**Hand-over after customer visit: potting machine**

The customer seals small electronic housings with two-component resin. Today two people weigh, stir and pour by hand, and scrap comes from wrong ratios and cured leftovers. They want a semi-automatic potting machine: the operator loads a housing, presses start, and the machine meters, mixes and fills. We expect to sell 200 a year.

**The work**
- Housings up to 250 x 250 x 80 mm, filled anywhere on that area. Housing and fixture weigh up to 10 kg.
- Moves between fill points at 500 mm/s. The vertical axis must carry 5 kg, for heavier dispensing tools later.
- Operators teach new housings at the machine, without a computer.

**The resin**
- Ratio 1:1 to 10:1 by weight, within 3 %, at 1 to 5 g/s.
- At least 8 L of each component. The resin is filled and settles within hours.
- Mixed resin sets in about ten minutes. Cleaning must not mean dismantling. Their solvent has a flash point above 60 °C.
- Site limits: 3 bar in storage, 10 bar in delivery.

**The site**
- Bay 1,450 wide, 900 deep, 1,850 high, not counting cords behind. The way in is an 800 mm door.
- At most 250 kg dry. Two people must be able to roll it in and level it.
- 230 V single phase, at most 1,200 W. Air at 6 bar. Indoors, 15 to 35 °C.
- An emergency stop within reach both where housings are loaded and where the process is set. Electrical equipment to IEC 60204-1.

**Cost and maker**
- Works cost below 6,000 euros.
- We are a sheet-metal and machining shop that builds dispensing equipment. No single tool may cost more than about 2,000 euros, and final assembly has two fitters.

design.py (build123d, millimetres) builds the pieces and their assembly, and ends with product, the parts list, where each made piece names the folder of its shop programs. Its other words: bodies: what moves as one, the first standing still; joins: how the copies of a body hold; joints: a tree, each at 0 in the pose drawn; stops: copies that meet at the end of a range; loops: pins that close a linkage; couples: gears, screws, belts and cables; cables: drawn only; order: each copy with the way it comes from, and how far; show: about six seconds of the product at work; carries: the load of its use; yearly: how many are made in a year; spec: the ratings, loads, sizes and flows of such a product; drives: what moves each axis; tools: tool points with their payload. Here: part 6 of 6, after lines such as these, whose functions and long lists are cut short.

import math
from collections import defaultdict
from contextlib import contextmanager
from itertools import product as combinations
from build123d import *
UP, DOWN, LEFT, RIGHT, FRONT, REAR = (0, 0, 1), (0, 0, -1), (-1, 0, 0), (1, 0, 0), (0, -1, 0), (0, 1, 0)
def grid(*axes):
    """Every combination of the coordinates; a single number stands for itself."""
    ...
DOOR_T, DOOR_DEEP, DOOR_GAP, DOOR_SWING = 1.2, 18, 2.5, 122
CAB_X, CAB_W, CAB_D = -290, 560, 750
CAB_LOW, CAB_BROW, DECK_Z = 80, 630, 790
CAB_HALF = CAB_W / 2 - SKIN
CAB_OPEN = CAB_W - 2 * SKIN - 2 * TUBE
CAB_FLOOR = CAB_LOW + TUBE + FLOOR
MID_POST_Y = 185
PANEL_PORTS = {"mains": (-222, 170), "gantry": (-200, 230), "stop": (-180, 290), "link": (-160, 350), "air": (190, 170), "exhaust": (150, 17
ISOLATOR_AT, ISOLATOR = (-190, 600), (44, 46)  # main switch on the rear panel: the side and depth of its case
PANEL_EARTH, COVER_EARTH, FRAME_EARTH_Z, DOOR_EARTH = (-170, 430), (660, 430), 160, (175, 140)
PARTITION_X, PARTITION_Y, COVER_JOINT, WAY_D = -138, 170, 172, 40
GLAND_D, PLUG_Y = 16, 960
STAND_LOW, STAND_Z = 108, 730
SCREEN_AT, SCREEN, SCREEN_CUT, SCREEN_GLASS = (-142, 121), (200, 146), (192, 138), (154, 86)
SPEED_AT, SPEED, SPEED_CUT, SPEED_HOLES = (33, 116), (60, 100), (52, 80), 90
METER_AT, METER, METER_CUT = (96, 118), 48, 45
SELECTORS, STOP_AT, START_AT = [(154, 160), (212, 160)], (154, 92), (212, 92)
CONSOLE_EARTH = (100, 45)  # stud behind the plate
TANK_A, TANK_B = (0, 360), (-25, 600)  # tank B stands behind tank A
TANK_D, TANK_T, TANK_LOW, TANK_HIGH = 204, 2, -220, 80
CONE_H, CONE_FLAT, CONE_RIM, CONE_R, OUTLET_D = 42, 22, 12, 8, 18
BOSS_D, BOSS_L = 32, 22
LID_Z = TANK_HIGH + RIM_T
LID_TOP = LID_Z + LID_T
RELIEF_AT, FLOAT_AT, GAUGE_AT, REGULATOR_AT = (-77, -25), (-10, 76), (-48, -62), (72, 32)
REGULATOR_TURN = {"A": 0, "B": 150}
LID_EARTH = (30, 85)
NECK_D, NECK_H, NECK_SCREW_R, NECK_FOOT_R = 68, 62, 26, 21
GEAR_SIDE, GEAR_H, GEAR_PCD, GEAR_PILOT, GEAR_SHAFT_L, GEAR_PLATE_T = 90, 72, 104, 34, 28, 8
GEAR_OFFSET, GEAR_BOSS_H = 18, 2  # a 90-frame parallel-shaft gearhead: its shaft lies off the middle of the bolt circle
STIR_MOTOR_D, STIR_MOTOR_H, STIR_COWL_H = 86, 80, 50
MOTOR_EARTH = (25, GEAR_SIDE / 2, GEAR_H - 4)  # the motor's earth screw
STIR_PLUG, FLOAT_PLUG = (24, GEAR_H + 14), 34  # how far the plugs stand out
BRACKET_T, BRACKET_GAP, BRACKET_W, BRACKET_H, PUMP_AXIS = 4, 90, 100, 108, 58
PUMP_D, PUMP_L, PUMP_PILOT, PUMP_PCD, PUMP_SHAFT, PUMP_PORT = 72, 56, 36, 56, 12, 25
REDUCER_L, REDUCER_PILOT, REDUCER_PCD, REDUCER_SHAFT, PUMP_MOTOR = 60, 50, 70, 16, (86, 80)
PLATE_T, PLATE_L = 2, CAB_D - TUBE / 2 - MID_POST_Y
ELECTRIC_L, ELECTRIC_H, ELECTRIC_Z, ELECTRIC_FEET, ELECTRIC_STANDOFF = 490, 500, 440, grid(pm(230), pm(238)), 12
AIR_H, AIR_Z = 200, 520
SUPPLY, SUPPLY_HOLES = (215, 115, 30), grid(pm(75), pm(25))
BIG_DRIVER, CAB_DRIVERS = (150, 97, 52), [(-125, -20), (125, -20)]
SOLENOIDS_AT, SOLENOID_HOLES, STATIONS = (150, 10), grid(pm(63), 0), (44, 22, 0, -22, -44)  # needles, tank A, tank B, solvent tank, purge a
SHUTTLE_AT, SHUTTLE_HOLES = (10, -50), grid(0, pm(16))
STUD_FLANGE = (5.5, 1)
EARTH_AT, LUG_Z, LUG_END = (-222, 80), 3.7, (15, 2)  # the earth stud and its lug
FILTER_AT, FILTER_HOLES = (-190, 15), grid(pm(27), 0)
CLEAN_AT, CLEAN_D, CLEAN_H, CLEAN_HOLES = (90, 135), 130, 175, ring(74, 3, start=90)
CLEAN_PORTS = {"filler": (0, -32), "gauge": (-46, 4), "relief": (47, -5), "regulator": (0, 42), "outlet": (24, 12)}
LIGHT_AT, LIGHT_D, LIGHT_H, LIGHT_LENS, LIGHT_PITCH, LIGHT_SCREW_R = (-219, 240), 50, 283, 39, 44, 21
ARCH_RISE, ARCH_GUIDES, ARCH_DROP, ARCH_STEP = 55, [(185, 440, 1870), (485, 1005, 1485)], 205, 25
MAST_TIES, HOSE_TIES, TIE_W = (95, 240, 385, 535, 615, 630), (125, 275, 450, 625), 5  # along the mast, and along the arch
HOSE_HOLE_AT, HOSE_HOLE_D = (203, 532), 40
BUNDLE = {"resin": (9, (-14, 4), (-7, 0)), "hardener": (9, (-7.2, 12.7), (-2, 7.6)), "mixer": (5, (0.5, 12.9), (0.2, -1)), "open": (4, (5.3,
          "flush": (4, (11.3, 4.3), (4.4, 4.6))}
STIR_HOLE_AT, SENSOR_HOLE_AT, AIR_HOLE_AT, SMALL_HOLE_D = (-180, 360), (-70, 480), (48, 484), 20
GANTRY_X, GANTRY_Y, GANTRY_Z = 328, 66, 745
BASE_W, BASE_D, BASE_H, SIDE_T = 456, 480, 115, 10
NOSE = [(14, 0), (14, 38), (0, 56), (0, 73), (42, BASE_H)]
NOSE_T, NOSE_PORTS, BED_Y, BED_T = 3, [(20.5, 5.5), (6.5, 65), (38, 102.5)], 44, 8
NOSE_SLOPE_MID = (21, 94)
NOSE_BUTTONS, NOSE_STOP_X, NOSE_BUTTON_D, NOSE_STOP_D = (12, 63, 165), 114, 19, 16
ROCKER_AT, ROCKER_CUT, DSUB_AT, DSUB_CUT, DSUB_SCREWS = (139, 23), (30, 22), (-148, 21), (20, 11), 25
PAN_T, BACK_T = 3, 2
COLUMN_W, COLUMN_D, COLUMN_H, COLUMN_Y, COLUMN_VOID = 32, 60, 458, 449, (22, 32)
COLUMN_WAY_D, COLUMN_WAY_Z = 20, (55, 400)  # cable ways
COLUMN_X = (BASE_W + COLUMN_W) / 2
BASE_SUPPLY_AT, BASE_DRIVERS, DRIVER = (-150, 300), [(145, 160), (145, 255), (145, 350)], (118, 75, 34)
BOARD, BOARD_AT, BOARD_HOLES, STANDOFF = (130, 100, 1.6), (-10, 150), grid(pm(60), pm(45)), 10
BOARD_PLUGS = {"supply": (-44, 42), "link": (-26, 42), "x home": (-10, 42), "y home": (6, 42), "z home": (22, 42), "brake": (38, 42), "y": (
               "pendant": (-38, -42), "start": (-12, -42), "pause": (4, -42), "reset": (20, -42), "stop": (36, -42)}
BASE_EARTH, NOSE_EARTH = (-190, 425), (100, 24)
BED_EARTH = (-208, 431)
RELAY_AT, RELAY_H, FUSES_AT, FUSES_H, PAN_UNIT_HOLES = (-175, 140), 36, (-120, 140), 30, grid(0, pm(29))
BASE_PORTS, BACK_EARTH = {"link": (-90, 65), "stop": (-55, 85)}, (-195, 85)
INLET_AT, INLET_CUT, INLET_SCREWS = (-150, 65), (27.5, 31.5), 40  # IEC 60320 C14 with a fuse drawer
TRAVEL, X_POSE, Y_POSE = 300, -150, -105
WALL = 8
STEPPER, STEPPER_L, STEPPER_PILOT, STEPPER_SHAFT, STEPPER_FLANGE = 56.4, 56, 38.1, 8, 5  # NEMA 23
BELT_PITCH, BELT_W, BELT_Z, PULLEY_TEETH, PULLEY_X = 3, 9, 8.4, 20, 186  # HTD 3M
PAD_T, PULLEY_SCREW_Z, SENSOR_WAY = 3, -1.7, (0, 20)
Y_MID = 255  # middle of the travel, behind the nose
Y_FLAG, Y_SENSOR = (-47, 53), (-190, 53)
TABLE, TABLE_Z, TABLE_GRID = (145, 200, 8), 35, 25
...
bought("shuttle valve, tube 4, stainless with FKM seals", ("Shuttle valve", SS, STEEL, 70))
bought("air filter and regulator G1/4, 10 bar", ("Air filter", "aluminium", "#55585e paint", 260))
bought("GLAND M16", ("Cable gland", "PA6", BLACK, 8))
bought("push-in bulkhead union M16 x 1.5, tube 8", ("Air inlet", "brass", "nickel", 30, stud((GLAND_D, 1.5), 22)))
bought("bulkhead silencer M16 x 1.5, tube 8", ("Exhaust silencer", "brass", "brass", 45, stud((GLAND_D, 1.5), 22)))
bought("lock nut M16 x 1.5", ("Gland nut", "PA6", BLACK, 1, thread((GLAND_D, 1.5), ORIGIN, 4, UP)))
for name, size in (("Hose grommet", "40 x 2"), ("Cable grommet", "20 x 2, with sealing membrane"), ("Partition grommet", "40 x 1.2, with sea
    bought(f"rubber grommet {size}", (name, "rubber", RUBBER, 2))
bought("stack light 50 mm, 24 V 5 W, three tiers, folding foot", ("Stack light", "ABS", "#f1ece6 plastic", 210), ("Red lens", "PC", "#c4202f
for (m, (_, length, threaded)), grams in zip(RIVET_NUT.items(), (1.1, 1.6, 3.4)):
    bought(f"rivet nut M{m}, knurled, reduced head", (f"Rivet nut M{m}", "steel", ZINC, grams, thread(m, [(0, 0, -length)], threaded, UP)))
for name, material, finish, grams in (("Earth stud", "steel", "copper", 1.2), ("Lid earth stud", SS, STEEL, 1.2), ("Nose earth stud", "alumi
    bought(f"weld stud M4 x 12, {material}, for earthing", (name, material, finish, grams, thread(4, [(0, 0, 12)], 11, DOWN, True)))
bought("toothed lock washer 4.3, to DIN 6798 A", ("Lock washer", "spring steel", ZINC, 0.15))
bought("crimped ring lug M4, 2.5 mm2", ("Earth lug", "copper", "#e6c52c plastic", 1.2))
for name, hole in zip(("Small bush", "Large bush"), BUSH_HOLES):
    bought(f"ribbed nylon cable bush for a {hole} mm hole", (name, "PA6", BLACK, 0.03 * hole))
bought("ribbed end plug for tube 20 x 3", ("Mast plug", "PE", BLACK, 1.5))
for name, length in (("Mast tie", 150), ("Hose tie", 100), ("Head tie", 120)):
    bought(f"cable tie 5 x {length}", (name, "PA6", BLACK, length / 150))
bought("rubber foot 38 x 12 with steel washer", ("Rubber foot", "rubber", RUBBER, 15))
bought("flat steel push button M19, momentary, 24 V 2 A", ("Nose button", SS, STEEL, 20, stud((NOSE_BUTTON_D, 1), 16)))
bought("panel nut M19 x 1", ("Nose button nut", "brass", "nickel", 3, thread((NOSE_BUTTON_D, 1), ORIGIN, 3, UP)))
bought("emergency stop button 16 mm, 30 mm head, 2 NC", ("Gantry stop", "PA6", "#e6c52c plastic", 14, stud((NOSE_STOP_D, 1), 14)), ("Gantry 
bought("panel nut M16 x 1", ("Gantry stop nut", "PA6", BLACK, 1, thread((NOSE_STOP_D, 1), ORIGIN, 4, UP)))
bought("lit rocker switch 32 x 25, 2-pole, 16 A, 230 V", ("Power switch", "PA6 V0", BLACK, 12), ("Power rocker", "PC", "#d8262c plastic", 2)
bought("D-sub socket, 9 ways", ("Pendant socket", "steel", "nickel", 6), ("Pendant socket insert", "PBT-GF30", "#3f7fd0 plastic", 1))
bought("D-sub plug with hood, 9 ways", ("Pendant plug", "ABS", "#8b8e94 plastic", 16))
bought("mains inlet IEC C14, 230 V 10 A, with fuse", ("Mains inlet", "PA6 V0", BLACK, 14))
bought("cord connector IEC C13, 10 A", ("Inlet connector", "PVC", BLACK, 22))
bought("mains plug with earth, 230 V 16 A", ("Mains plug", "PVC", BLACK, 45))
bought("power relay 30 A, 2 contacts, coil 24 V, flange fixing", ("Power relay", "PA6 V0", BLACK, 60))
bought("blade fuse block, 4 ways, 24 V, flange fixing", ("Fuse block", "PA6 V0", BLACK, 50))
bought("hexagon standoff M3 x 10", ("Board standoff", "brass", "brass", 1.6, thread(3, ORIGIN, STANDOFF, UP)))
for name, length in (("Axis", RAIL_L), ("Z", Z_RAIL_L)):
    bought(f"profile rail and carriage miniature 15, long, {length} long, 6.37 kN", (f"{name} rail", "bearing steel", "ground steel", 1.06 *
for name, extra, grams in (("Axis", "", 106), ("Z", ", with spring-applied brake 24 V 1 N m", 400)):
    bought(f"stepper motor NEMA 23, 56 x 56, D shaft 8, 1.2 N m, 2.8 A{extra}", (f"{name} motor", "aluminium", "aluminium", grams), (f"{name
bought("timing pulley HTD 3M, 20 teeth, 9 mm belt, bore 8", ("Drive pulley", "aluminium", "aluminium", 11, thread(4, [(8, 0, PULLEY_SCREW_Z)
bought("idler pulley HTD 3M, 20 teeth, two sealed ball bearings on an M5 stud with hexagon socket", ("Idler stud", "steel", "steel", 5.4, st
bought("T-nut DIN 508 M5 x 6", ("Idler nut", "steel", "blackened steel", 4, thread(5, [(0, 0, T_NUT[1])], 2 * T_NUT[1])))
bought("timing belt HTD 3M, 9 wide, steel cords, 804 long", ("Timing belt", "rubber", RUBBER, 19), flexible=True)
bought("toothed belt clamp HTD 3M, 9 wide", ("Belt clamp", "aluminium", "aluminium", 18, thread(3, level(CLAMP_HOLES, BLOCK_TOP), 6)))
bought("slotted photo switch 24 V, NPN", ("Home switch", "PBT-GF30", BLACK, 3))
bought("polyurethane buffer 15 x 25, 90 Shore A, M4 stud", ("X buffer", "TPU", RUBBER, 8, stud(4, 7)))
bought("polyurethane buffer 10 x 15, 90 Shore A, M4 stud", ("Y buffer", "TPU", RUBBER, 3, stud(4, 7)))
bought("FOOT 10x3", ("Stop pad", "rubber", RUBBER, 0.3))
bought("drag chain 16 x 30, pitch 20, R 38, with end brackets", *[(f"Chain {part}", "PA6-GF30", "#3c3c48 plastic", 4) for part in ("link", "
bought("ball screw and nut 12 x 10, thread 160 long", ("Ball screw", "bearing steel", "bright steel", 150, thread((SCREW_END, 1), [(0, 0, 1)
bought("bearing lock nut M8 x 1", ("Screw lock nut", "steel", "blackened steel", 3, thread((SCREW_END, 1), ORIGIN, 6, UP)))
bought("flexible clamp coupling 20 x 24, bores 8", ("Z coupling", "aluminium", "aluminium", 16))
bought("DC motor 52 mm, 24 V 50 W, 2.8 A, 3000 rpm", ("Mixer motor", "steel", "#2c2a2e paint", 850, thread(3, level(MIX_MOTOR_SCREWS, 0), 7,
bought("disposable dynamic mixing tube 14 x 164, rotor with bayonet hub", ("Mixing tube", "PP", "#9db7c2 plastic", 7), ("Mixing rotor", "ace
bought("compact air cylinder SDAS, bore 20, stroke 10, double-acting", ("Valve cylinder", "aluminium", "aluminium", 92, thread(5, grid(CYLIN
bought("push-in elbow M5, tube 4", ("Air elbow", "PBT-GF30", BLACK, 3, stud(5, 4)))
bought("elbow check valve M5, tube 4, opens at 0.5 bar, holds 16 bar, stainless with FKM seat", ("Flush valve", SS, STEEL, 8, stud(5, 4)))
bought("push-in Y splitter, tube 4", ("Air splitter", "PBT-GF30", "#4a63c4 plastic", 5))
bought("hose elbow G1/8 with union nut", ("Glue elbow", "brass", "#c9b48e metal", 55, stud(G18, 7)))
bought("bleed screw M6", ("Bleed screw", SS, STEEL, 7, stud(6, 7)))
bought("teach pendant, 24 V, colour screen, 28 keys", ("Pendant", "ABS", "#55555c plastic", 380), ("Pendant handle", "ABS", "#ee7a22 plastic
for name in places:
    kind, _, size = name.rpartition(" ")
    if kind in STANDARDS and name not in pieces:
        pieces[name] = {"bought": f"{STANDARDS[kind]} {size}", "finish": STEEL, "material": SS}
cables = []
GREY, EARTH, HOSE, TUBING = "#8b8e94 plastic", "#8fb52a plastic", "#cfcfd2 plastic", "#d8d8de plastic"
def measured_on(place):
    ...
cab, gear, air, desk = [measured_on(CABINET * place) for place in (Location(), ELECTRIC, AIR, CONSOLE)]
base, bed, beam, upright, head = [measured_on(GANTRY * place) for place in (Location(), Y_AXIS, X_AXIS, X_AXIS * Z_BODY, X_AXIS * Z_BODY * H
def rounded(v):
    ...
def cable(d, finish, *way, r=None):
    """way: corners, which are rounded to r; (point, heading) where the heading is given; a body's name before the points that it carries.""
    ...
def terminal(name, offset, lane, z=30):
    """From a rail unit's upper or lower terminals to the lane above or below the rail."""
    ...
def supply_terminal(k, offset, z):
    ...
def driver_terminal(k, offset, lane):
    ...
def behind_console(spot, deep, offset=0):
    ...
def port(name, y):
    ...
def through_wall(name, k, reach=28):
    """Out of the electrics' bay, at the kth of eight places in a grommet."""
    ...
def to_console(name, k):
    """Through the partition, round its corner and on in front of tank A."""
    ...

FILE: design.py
def wire_cabinet():
    over, under, high = 225, 66, 285  # lanes above and below the rail, and over the plate
    link = lambda d, finish, one, a, other, b, lane, z: cable(d, finish, *terminal(one, a, lane, z), *terminal(other, b, lane, z)[::-1])
    switch = lambda s, run: cab(ISOLATOR_AT[0] + 10 * s, CAB_D - 32, ISOLATOR_AT[1] + s * (ISOLATOR[0] / 2 + run))
    x = PANEL_PORTS["mains"][0]
    cable(8, RUBBER, cab(x, PLUG_Y, 18), cab(x, CAB_D + 120, 18), port("mains", 90), port("mains", -34), cab(x, CAB_D - 34, 470), switch(-1, 45), switch(-1, 0))
    cable(5, RUBBER, switch(1, 0), switch(1, 55), *terminal("Terminals", -28, over + 12, 24)[::-1])
    link(5, RUBBER, "Terminals", 9, "Breaker", 0, over, 14)
    lug_z = LUG_Z + LUG_END[1]
    stud_z = lug_z + STUD_FLANGE[1]
    console_lug = [desk(CONSOLE_EARTH[0] - LUG_END[0] - run, CONSOLE_EARTH[1], -deep) for run, deep in ((25, 130), (25, stud_z), (0, stud_z))]
    cable(3, EARTH, *terminal("Terminals", 6, EARTH_AT[1], PLATE_T + lug_z), gear(EARTH_AT[0] + LUG_END[0], EARTH_AT[1], PLATE_T + lug_z))
    cable(3, EARTH, *terminal("Terminals", -10, over - 20, 26), gear(220, over - 20, 26), *to_console("speed", 6), *console_lug)
    post_lug = lambda s: [cab(s * (CAB_OPEN / 2 - stud_z), MID_POST_Y - s * (LUG_END[0] + run), FRAME_EARTH_Z) for run in (0, 22)]
    door_lug = [cab(DOOR_EARTH[0] + LUG_END[0] + run, DOOR_T + stud_z + out, (CAB_LOW + CAB_BROW) / 2 - DOOR_EARTH[1]) for run, out in ((14, 35), (14, 0), (0, 0))]
    panel_lug = [cab(PANEL_EARTH[0], CAB_D - lug_z, PANEL_EARTH[1] + LUG_END[0] + run) for run in (40, 0)]
    cover_lug = [cab(lug_z - CAB_HALF, COVER_EARTH[0], COVER_EARTH[1] + LUG_END[0] + run) for run in (40, 0)]
    cable(3, EARTH, *terminal("Terminals", 30, 84, 26), gear(-157, 84, 81), gear(235, 84, 81), *post_lug(-1)[::-1])
    cable(3, EARTH, *post_lug(1), cab(205, 130, 135), cab(200, 75, 135), "cabinet door", *door_lug)
    cable(3, EARTH, *terminal("Terminals", -30, 90, 26), *panel_lug)
    cable(3, EARTH, *terminal("Terminals", -16, 90, 26), *cover_lug)
    link(4, RUBBER, "Breaker", -9, "Contactor", -17, under, 50)
    cable(5, RUBBER, *terminal("Breaker", 9, under - 6, 46), gear(224, under - 6, 46), *supply_terminal(1, 36, 46)[::-1])
    cable(5, RUBBER, *terminal("Contactor", -6, under, 46), gear(-26, under, 46), *supply_terminal(0, 36, 46)[::-1])
    cable(4, GREY, *supply_terminal(1, -20, 66), gear(224, under + 8, 66), *terminal("Fuse terminals", 20, under + 8, 36)[::-1])
    cable(5, RUBBER, *supply_terminal(0, -10, 60), gear(-26, under - 20, 60), *terminal("Fuse terminals", -20, under + 8, 34)[::-1])
    link(4, GREY, "Fuse terminals", 20, "PLC", -45, over - 12, 32)
    link(3, GREY, "Fuse terminals", 4, "Safety relay", 7, over - 12, 36)
    link(4, GREY, "Fuse terminals", 12, "Contactor", 17, over - 6, 20)
    link(3, GREY, "Safety relay", 0, "Contactor", -6, over - 12, 56)
    link(3, GREY, "Safety relay", -7, "Relay module", -22, over + 6, 14)
    link(4, GREY, "Contactor", 17, "Mixer driver", 0, under + 12, 60)
    link(4, GREY, "PLC", 55, "Relay module", -12, over - 12, 36)
    link(3, GREY, "PLC", 45, "Mixer driver", -6, over - 6, 50)
    link(3, GREY, "PLC", -58, "Safety relay", 7, under + 6, 54)
    link(4, RUBBER, "Contactor", -17, "Relay module", 12, over + 14, 24)
    for k, tank in enumerate((TANK_A, TANK_B)):
        s, motor_x, side = 2 * k - 1, tank[0] + PUMP_PORT + BRACKET_GAP + 2 * BRACKET_T + REDUCER_L + 40, tank[1] - PUMP_MOTOR[0] / 2
        cable(4, RUBBER, *terminal("Fuse terminals", -4 - 8 * k, under - 8, 12), *driver_terminal(1 - k, s * 45, under - 8)[::-1])
        cable(4, GREY, *terminal("PLC", -20 * s, under + 4, 12), *driver_terminal(1 - k, 0, under + 4)[::-1])
        inside, outside = through_wall("pumps", 4 - 4 * k, 26)
        cable(6, RUBBER, *driver_terminal(1 - k, -s * 40, under - 14), gear(CAB_DRIVERS[1 - k][0] - s * 40, under - 14, 112), inside - Vector(99, 0, 0), outside, cab(PARTITION_X + 26, side - 45, 290),
              cab(motor_x, side - 45, 290), cab(motor_x, side - 45, CAB_FLOOR + PUMP_AXIS), cab(motor_x, side, CAB_FLOOR + PUMP_AXIS))
        x, y = tank[0] + FLOAT_AT[0], tank[1] + FLOAT_AT[1]
        hole, over_lid = (SENSOR_HOLE_AT[0] + 3 * s, SENSOR_HOLE_AT[1]), [(-30, 560)] * k
        inside, outside = through_wall("signals", 3 - k)
        cable(3, RUBBER, cab(x, y, DECK_Z + LID_Z + FLOAT_PLUG), *[cab(*p, DECK_Z + 136) for p in ((x, y), *over_lid, hole)], cab(*hole, outside.Z), inside, *terminal("PLC", -30 + 10 * k, high, 24)[::-1])
    ahead = lambda lane, z: gear(220, lane, z)
    cable(5, GREY, *terminal("PLC", 0, over, 50), ahead(over, 50), *through_wall("console", 6), *behind_console(SCREEN_AT, 26.5))
    cable(4, GREY, *terminal("PLC", 10, over, 42), ahead(over, 42), *to_console("console", 7), *behind_console(METER_AT, 82.5))
    for k, (spot, name, offset) in enumerate(((SELECTORS[0], "Safety relay", -7), (SELECTORS[1], "PLC", 20), (STOP_AT, "Safety relay", 7), (START_AT, "PLC", 30))):
        cable(4, GREY, *terminal(name, offset, over + 20, 44 + 5 * k), ahead(over + 20, 44 + 5 * k), *to_console("console", k), cab(130, 235, 660), *behind_console(spot, 45))
    cable(5, RUBBER, *terminal("Relay module", 22, over, 38), *to_console("speed", 0), *behind_console(SPEED_AT, 88.5, -12))
    lid, motor = DECK_Z + LID_TOP, DECK_Z + LID_TOP + NECK_H + GEAR_PLATE_T
    up_to_lid = lambda dy: [cab(x, y + dy, z) for x, y, z in ((*STIR_HOLE_AT, 715), (*STIR_HOLE_AT, DECK_Z + 15), (-128, 395, DECK_Z + 70), (-105, 412, DECK_Z + 135), (-20, 470, DECK_Z + 175))]
    cable(7, RUBBER, *behind_console(SPEED_AT, 88.5, 12)[::-1], *to_console("speed", 3)[::-1], cab(-200, 240, 690), *up_to_lid(-2), cab(TANK_A[0], 480, motor + STIR_PLUG[1]),
          cab(TANK_A[0], TANK_A[1] + GEAR_OFFSET + STIR_MOTOR_D / 2 + STIR_PLUG[0], motor + STIR_PLUG[1]), r=35)
    lid_lug = [cab(TANK_A[0] + LID_EARTH[0], TANK_A[1] + LID_EARTH[1] + LUG_END[0] + run, lid + z) for run, z in ((18, 60), (18, stud_z), (0, stud_z))]
    cable(3, EARTH, *terminal("Terminals", 24, high - 10, 26), *up_to_lid(4), *lid_lug, r=15)
    cable(3, EARTH, *[cab(TANK_A[0] + MOTOR_EARTH[0], TANK_A[1] + GEAR_OFFSET + MOTOR_EARTH[1] + 0.5 + LUG_END[1], motor + MOTOR_EARTH[2] - LUG_END[0] - run) for run in (0, 20)], *lid_lug)
    cable(5, GREY, *terminal("Relay module", -20, high - 20, 14), cab(*LIGHT_AT, ELECTRIC_Z + high - 20), cab(*LIGHT_AT, DECK_Z))
    cable(5, GREY, *terminal("Relay module", -4, high - 8, 20), *through_wall("signals", 5), cab(130, 478, 712), air(SOLENOIDS_AT[0], 170, 40), air(SOLENOIDS_AT[0], SOLENOIDS_AT[1] + 60, 40))

    def to_port(name, unit, offset, lane):
        """Back along a lane, and down behind the plate's edge to a gland."""
        z = ELECTRIC.position.X - PANEL_PORTS[name][0]
        return [*terminal(unit, offset, lane, z), cab(PANEL_PORTS[name][0], CAB_D - 32, ELECTRIC_Z + lane), port(name, -32)]

    cable(7, RUBBER, *to_port("gantry", "Contactor", 6, under - 8), port("gantry", 110), base(INLET_AT[0], BASE_D + 330, 0), base(INLET_AT[0], BASE_D + 170, INLET_AT[1]), base(INLET_AT[0], BASE_D + BACK_T + 49, INLET_AT[1]))
    cable(6, GREY, *to_port("link", "PLC", -45, under - 16), port("link", 90), base(BASE_PORTS["link"][0], BASE_D + 300, 10), base_port("link", 140), base_port("link", -60), *plug("link", BASE_PORTS["link"][1])[::-1])
    cable(5, RUBBER, *to_port("stop", "Safety relay", -7, under - 4), port("stop", 130), base(BASE_PORTS["stop"][0], BASE_D + 350, 20), base_port("stop", 200), base_port("stop", -230), *behind_nose(NOSE_STOP_X - 4, 28)[::-1])


def base_port(name, y):
    return base(BASE_PORTS[name][0], BASE_D + y, BASE_PORTS[name][1])


def plug(name, z):
    x, y = BOARD_AT[0] + BOARD_PLUGS[name][0], BOARD_AT[1] + BOARD_PLUGS[name][1]
    return [base(x, y, STANDOFF + BOARD[2]), base(x, y, z)]


def gantry_supply(offset, z):
    x, y = BASE_SUPPLY_AT[0] + offset, BASE_SUPPLY_AT[1] + SUPPLY[0] / 2 - 8
    return [base(x, y, 16), base(x, y, z)]


def axis_driver(name, offset, z):
    x, y = BASE_DRIVERS["yxz".index(name)]
    return [base(x + offset, y + DRIVER[1] / 2 - 5, 18), base(x + offset, y + DRIVER[1] / 2 - 5, z)]


def behind_nose(x, deep):
    return [base(x, NOSE_SLOPE_MID[0] - SLOPE_UP[1] * t, NOSE_SLOPE_MID[1] - SLOPE_UP[2] * t) for t in (deep, deep + 28)]


def up_column(y, lift):
    """From under the Y motor up the left column, into the hood."""
    low, high = COLUMN_WAY_Z
    return [base(-50, COLUMN_Y + y - 4, 42 + lift), base(-170, COLUMN_Y + y - 4, low + lift), base(-200, COLUMN_Y + y, low + lift), base(-COLUMN_X, COLUMN_Y + y, low + lift), base(-COLUMN_X, COLUMN_Y + y, high + lift)]


def through_chain(y, offset):
    """Out of the hood and through the drag chain, y from the chain's middle."""
    x, spots, way = HOOD_WAY[0] + offset, chain_places(), COLUMN_Y - COLUMN_D / 2 + HOOD_WAY[1] + y / 2
    inside = lambda spot, along: ((GANTRY * spot * Pos(along, y, 0)).position, (spot * Pos(1, 0, 0)).position - spot.position)
    links = [item for k, spot in enumerate(spots[:-1]) for item in (f"link {k + 1}", inside(spot, 12))]
    return [base(x, way, COLUMN_WAY_Z[1]), base(x, way, 492), base(CHAIN_X - 70, CHAIN_Y + y, 470), inside(spots[0], -30), *links, "x", inside(spots[-1], 20)]


def wire_gantry():
    rocker = lambda x: [base(ROCKER_AT[0] + x, NOSE[0][0] + 24, ROCKER_AT[1]), base(ROCKER_AT[0] + x, 85, ROCKER_AT[1])]
    inlet = lambda x: [base(INLET_AT[0] + x, BASE_D - 24, INLET_AT[1]), base(INLET_AT[0] + x, 425, INLET_AT[1])]
    cable(5, RUBBER, *inlet(7), base(-120, 230, 90), base(80, 100, 90), *rocker(-7)[::-1])
    cable(5, RUBBER, *rocker(7), base(100, 110, 82), base(-130, 240, 82), *gantry_supply(-40, 50)[::-1])
    pan_lug = lambda run, z: [base(BASE_EARTH[0] + LUG_END[0] + x, BASE_EARTH[1], h) for x, h in ((run, z), (run, LUG_Z + LUG_END[1]), (0, LUG_Z + LUG_END[1]))]
    cable(3, EARTH, inlet(-7)[0], *pan_lug(18, INLET_AT[1]))
    cable(3, EARTH, *gantry_supply(-52, 40), *pan_lug(24, 40))
    back_lug = [base(BACK_EARTH[0], BASE_D - STUD_FLANGE[1] - LUG_Z - LUG_END[1], BACK_EARTH[1] - LUG_END[0] - run) for run in (0, 20)]
    cable(3, EARTH, *back_lug, *pan_lug(30, 26))
    case, low = COLUMN_Y - COLUMN_D / 2 - HOOK_T - 2.2, STAND_Z - GANTRY_Z + 7.5
    slack = [base(x, y, STAND_Z - GANTRY_Z + 2.5) for x, y in grid(LEAD_LOOP_X[0], (PARKED_PLUG[1], LEAD_LOOP_Y)) + grid(LEAD_LOOP_X[1], (LEAD_LOOP_Y, PARKED_PLUG[1]))]
    cable(5, RUBBER, base(PENDANT_X, case, PENDANT_TOP - PENDANT_LEAD), base(PENDANT_X, PARKED_PLUG[1], PENDANT_TOP - PENDANT_LEAD), base(PENDANT_X, PARKED_PLUG[1], low), *slack, base(*PARKED_PLUG, low), r=35)
    nose_lug = [base(NOSE_EARTH[0] - LUG_END[0] - run, NOSE[0][0] + NOSE_T + STUD_FLANGE[1] + LUG_Z + LUG_END[1], NOSE_EARTH[1]) for run in (0, 22)]
    cable(3, EARTH, *nose_lug, base(40, 80, 68), base(-140, 230, 68), *pan_lug(36, 68))
    under_bed = BASE_H - BED_T - LUG_Z - LUG_END[1]
    cable(3, EARTH, base(BED_EARTH[0] + LUG_END[0], BED_EARTH[1], under_bed), *pan_lug(13, under_bed))
    relay = lambda x, y, z: [base(RELAY_AT[0] + x, RELAY_AT[1] + y, h) for h in (RELAY_H, z)]
    fuses = lambda x, y, z: [base(FUSES_AT[0] + x, FUSES_AT[1] + y, h) for h in (FUSES_H, z)]
    cable(3, GREY, *gantry_supply(40, 46), *fuses(15, 16, 46)[::-1])
    cable(3, GREY, *fuses(15, -16, 46), *plug("supply", 46)[::-1])
    cable(4, RUBBER, *gantry_supply(20, 56), *relay(-8, 16, 56)[::-1])
    cable(4, RUBBER, *relay(8, 16, 56), *fuses(-5, 16, 56)[::-1])
    cable(3, GREY, *behind_nose(NOSE_STOP_X + 4, 28), *relay(-8, -16, 60)[::-1])
    cable(2.5, GREY, *fuses(-15, -16, 62), *plug("supply", 62)[::-1])
    cable(2.5, GREY, *relay(8, -16, 50), *plug("stop", 50)[::-1])
    for k, name in enumerate("yxz"):
        cable(3, RUBBER, *fuses(5 - 10 * k, -16, 56), *axis_driver(name, 38, 56)[::-1])
        cable(3, GREY, *plug(name, 44), *axis_driver(name, -38, 44)[::-1])
    for name, x in zip(("start", "pause", "reset"), NOSE_BUTTONS):
        cable(2.5, GREY, *behind_nose(x, 26), *plug(name, 40)[::-1])
    cable(3, GREY, base(DSUB_AT[0], NOSE[0][0] + 12, DSUB_AT[1]), base(DSUB_AT[0], 60, DSUB_AT[1]), *plug("pendant", 40)[::-1])
    cable(5, RUBBER, *axis_driver("y", 12, 58), base(80, Y_MID + PULLEY_X, 58), bed(PULLEY_X, -STEPPER / 2, 7 - WALL - STEPPER_L))
    cable(5, RUBBER, *axis_driver("x", 12, 50), base(70, COLUMN_Y + 5, 42), *up_column(5, 0), base(-100, COLUMN_Y + 5, COLUMN_WAY_Z[1]), base(100, BEAM_Y + WALL + STEPPER_L - 7, BEAM_Z), beam(PULLEY_X - STEPPER / 2, 0, 7 - WALL - STEPPER_L))
    into_z = lambda y: [base(X_POSE - Z_WAY[1] - y, CHAIN_Y + 1.6 * y, BEAM_Z - Z_FOOT + Z_WAY[0] - 2), upright(Z_WAY[0] - 2, Z_WAY[1] + y, 14)]
    cable(5, RUBBER, *axis_driver("z", 12, 44), base(70, COLUMN_Y - 1, 42), *up_column(-1, 0), *through_chain(6, -2), *into_z(3), upright(Z_PLATE_X + Z_PLATE_T + STEPPER_L - 7, STEPPER / 2 + 1, Z_AXIS))
    cable(3, RUBBER, *plug("brake", 38), base(20, COLUMN_Y - 6, 38), *up_column(-6, 0), *through_chain(-3, 3), *into_z(-2), upright(Z_WAY[0] + 6, 27.5, Z_AXIS))
    cable(2.5, GREY, *plug("z home", 36), base(0, COLUMN_Y - 3, 36), *up_column(-3, -5), *through_chain(-8, 0), into_z(-4.5)[0], upright(Z_WAY[0] - 2, Z_WAY[1] - 4.5, Z_SENSOR_WAY[1]), upright(250, *Z_SENSOR_WAY), upright(Z_SENSOR[0] + 6.5, *Z_SENSOR_WAY))
    x, y = X_SENSOR
    cable(2.5, GREY, *plug("x home", 34), base(-20, COLUMN_Y + 2, 34), *up_column(2, -5), base(x, COLUMN_Y + 2, COLUMN_WAY_Z[1] - 5), beam(x, y + SENSOR_WAY[1], -40), beam(x, y + SENSOR_WAY[1], 7), beam(x, y + 6, 7))
    x, y = Y_SENSOR
    cable(2.5, GREY, *plug("y home", 70), bed(x, y + SENSOR_WAY[1], -45), bed(x, y + SENSOR_WAY[1], 7), bed(x, y + 6, 7))


ARCH = arch_places()


def to_head(name, dx, dy):
    """Up through the deck's grommet, along the mast, over the arch and down through the tie on the slide plate."""
    x, y, (_, tied, free) = HOSE_HOLE_AT[0] + dx, HOSE_HOLE_AT[1] + dy, BUNDLE[name]
    node = lambda spot, place: ((spot * Pos(*place, 0)).position, (spot * Pos(*UP)).position - spot.position)
    first, second, third, last = HOSE_TIES
    return [cab(x, y, 705), (cab(x, y, DECK_Z), Vector(UP)), *[node(CABINET * MAST * on_mast(along), tied) for along in (*MAST_TIES, MAST_L)],
            *[node(ARCH[along], free) for along in (first, first + 3 * ARCH_STEP, second, second + 4 * ARCH_STEP, third)],
            "z", node(ARCH[last], free), node(GANTRY * X_AXIS * Z_BODY * HEAD * ANCHOR * Pos(0, 0, TIE_W), free)]

def pipe_up():
    tail_z, axis_z = DECK_Z + TANK_LOW - CONE_H - BOSS_L, CAB_FLOOR + PUMP_AXIS
    outlet = lambda station, side, z: [air(SOLENOIDS_AT[0] + STATIONS[station], SOLENOIDS_AT[1] + 10 * side, out) for out in (PLATE_T + 61, z)]
    for k, (tank, letter, name, line) in enumerate(((TANK_A, "A", "resin", "open"), (TANK_B, "B", "hardener", "shut"))):
        s, (x, y) = 2 * k - 1, tank
        cable(16, HOSE, cab(x, y, tail_z - 70), cab(x, y, axis_z + 60))
        riser = s * (VALVE_X + VALVE_W / 2 + RISER_X)
        loop = [head(-54, 16, 245), head(-122, 0, 175), head(riser, 0, 115)] if k == 0 else [(head(-24, 14, 240), Vector(10, -2, -1)), head(40, 0, 232), head(riser, 0, 140)]
        cable(BUNDLE[name][0], HOSE, cab(x, y - 58, axis_z), cab(x, y - 110 + 10 * k, axis_z), cab(110, 530 - 260 * (k == 0), 320), cab(125 + 12 * k, 550, 420), cab(130 + 12 * k, 550, 660), *to_head(name, 10 * k - 10, 5),
              *loop, head(riser, 0, RISER_TOP), r=70)
        cable(BUNDLE[line][0], RUBBER, *outlet(0, s, 90 + 8 * k), cab(150, 330, 700), *to_head(line, 5 + 4 * k, -4 - 3 * k), head(-64, 14, 252), head(*SPLITTERS[k][:2], 236), head(*SPLITTERS[k]) + Vector(0, 0, 6), r=25)
        for side in (-1, 1):
            fork, elbow = head(*SPLITTERS[k]) + Vector(side * SPLITTER_FORK, 0, -5), head(side * (VALVE_X + CYLINDER_W / 2 + 6.4), -14, CORE_H + AIR_PORT_Z[1 - k])
            cable(4, TUBING, "z", fork, fork - Vector(0, 0, 53), elbow - Vector(0, 34, 0), elbow, r=25)
        regulator, hole = measured_on(CABINET * Pos(x + REGULATOR_AT[0], y + REGULATOR_AT[1], DECK_Z + LID_TOP) * spin(REGULATOR_TURN[letter])), (AIR_HOLE_AT[0], AIR_HOLE_AT[1] + 2.5 * s)
        cable(4, RUBBER, *outlet(1 + k, -1, 108 + 6 * k), cab(125, 440, 680), cab(110, hole[1], 690), cab(*hole, 690), cab(*hole, DECK_Z + LID_TOP + 40 + 28 * k), regulator(-22, 60, 40), regulator(-22, 16, 40))
    brushes = CORE_H + MIX_PLATE_T + MIX_MOTOR[1] - 16
    cable(BUNDLE["mixer"][0], RUBBER, *terminal("Mixer driver", 6, 275, 20), *through_wall("signals", 7), cab(130, 486, 715), *to_head("mixer", 0, -5),
          head(-60, 14, 252), head(-90, -10, 215), head(-50, 0, brushes), head(-MIX_MOTOR[0] / 2, 0, brushes), r=25)
    on_cleaner = lambda name, x, y, z: measured_on(CABINET * CLEANER * Pos(*CLEAN_PORTS[name], CLEAN_H))(x, y, z)
    shuttle = lambda x, y, z=12: air(SHUTTLE_AT[0] + x, SHUTTLE_AT[1] + y, PLATE_T + z)
    cable(4, RUBBER, *outlet(3, -1, 95), cab(144, 330, 400), on_cleaner("regulator", -22, 60, 40), on_cleaner("regulator", -22, 16, 40))
    cable(4, RUBBER, *outlet(4, -1, 85), shuttle(90, 0, 83), shuttle(60, 0), shuttle(24, 0))
    cable(4, TUBING, on_cleaner("outlet", 0, 0, 18), on_cleaner("outlet", 0, 0, 100), shuttle(-55, -85), shuttle(-55, 0), shuttle(-24, 0))
    behind = MANIFOLD[1] / 2 + 6.4
    cable(BUNDLE["flush"][0], TUBING, shuttle(0, 0, 30), shuttle(0, 0, 70), cab(170, 480, 680), *to_head("flush", 10, 1), head(-64, 23, 220), head(FLUSH_X, behind, 130), head(FLUSH_X, behind, PASSAGE_Z + 14), r=60)
    (x, y), (x2, y2) = FILTER_AT, SOLENOIDS_AT
    cable(8, TUBING, port("air", -8), port("air", -55), air(x - 60, y, 30), air(x - 20, y, 30))
    cable(8, TUBING, air(x + 20, y, 30), air(x + 100, y, 30), air(x2 - 140, y2 + 17, 13), air(x2 - 57, y2 + 17, 13))
    cable(8, TUBING, air(x2, y2 - 28, 13), air(x2, -150, 13), cab(PANEL_PORTS["exhaust"][0], CAB_D - 60, AIR_Z - 150), port("exhaust", -60), port("exhaust", -8))


wire_cabinet()
wire_gantry()
pipe_up()


def chain_pose(x):
    """The drag chain's bend rolls on one link for every two pitches of travel."""
    low, bend, _ = CHAIN_RUNS
    first = low + x // (2 * LINK_PITCH)
    return {f"link {k + 1}": LINK_TURN * ((first <= k <= first + bend) - (low <= k <= low + bend)) for k in range(low + 2 * bend + 1) if k != low + bend}


# The head lifts, goes to the work, lays a rectangular bead and returns: x, y, z, valves open, seconds.
CYCLE = [(0, 0, 100, 0, 0.7), (40, 70, 100, 0, 0.3), (80, 140, 100, 0, 0.3), (80, 140, 50, 1, 0.5), (120, 140, 50, 1, 0.3), (160, 140, 50, 1, 0.3), (200, 140, 50, 1, 0.3), (200, 50, 50, 1, 0.7),
         (160, 50, 50, 1, 0.3), (120, 50, 50, 1, 0.3), (80, 50, 50, 1, 0.3), (80, 140, 50, 1, 0.7), (80, 140, 100, 0, 0.4), (40, 50, 100, 0, 0.3), (0, -40, 100, 0, 0.3)]
show, clock, dosing = [], 0, 0
for x, y, z, flowing, seconds in CYCLE:
    clock, dosing = clock + seconds, dosing + seconds * flowing
    turns = {"stirrer": round(260 * clock), "mixer": round(900 * dosing), "pump A": round(200 * dosing), "pump B": round(100 * dosing)}
    show.append({"move": {"x": x, "y": y, "z": z, "valve A": VALVE_STROKE * flowing, "valve B": VALVE_STROKE * flowing, **turns, **chain_pose(x)}, "seconds": seconds, "steady": True})

product = {
    "name": "Semi-automatic two-component potting machine",
    "yearly": 200,
    "pieces": pieces,
    "bodies": bodies,
    "joins": joins,
    "joints": joints,
    "couples": couples,
    "loops": loops,
    "stops": stops,
    "drives": drives,
    "tools": [{"on": "Mixing tube-1", "at": rounded(head(0, 0, TIP_Z)), "payload_kg": 5}, {"on": "Table-1", "at": rounded(bed(Y_POSE, 0, TABLE_Z + TABLE[2])), "payload_kg": 10}],
    "carries": [{"on": ["Table-1"], "newtons": 100}],
    "cables": cables,
    "order": order,
    "show": show,
    "spec": {
        "grams": 180000,
        "volts": 230,
        "watts": 1200,
        "size": [1280, None, 1640],
        "loads": [{"in": "Tank shell-1", "bar": 3}],
        "flows": [{"of": "glue", "bar": 10, "in": rounded(head(s * (VALVE_X + VALVE_W / 2 + RISER_X), 0, RISER_TOP - 3)), "out": rounded(head(0, 0, TIP_Z + 2)),
                   "open": {valve: VALVE_STROKE}, "shut": {valve: 0}, "bore": 1} for s, valve in ((-1, "valve A"), (1, "valve B"))],
    },
}
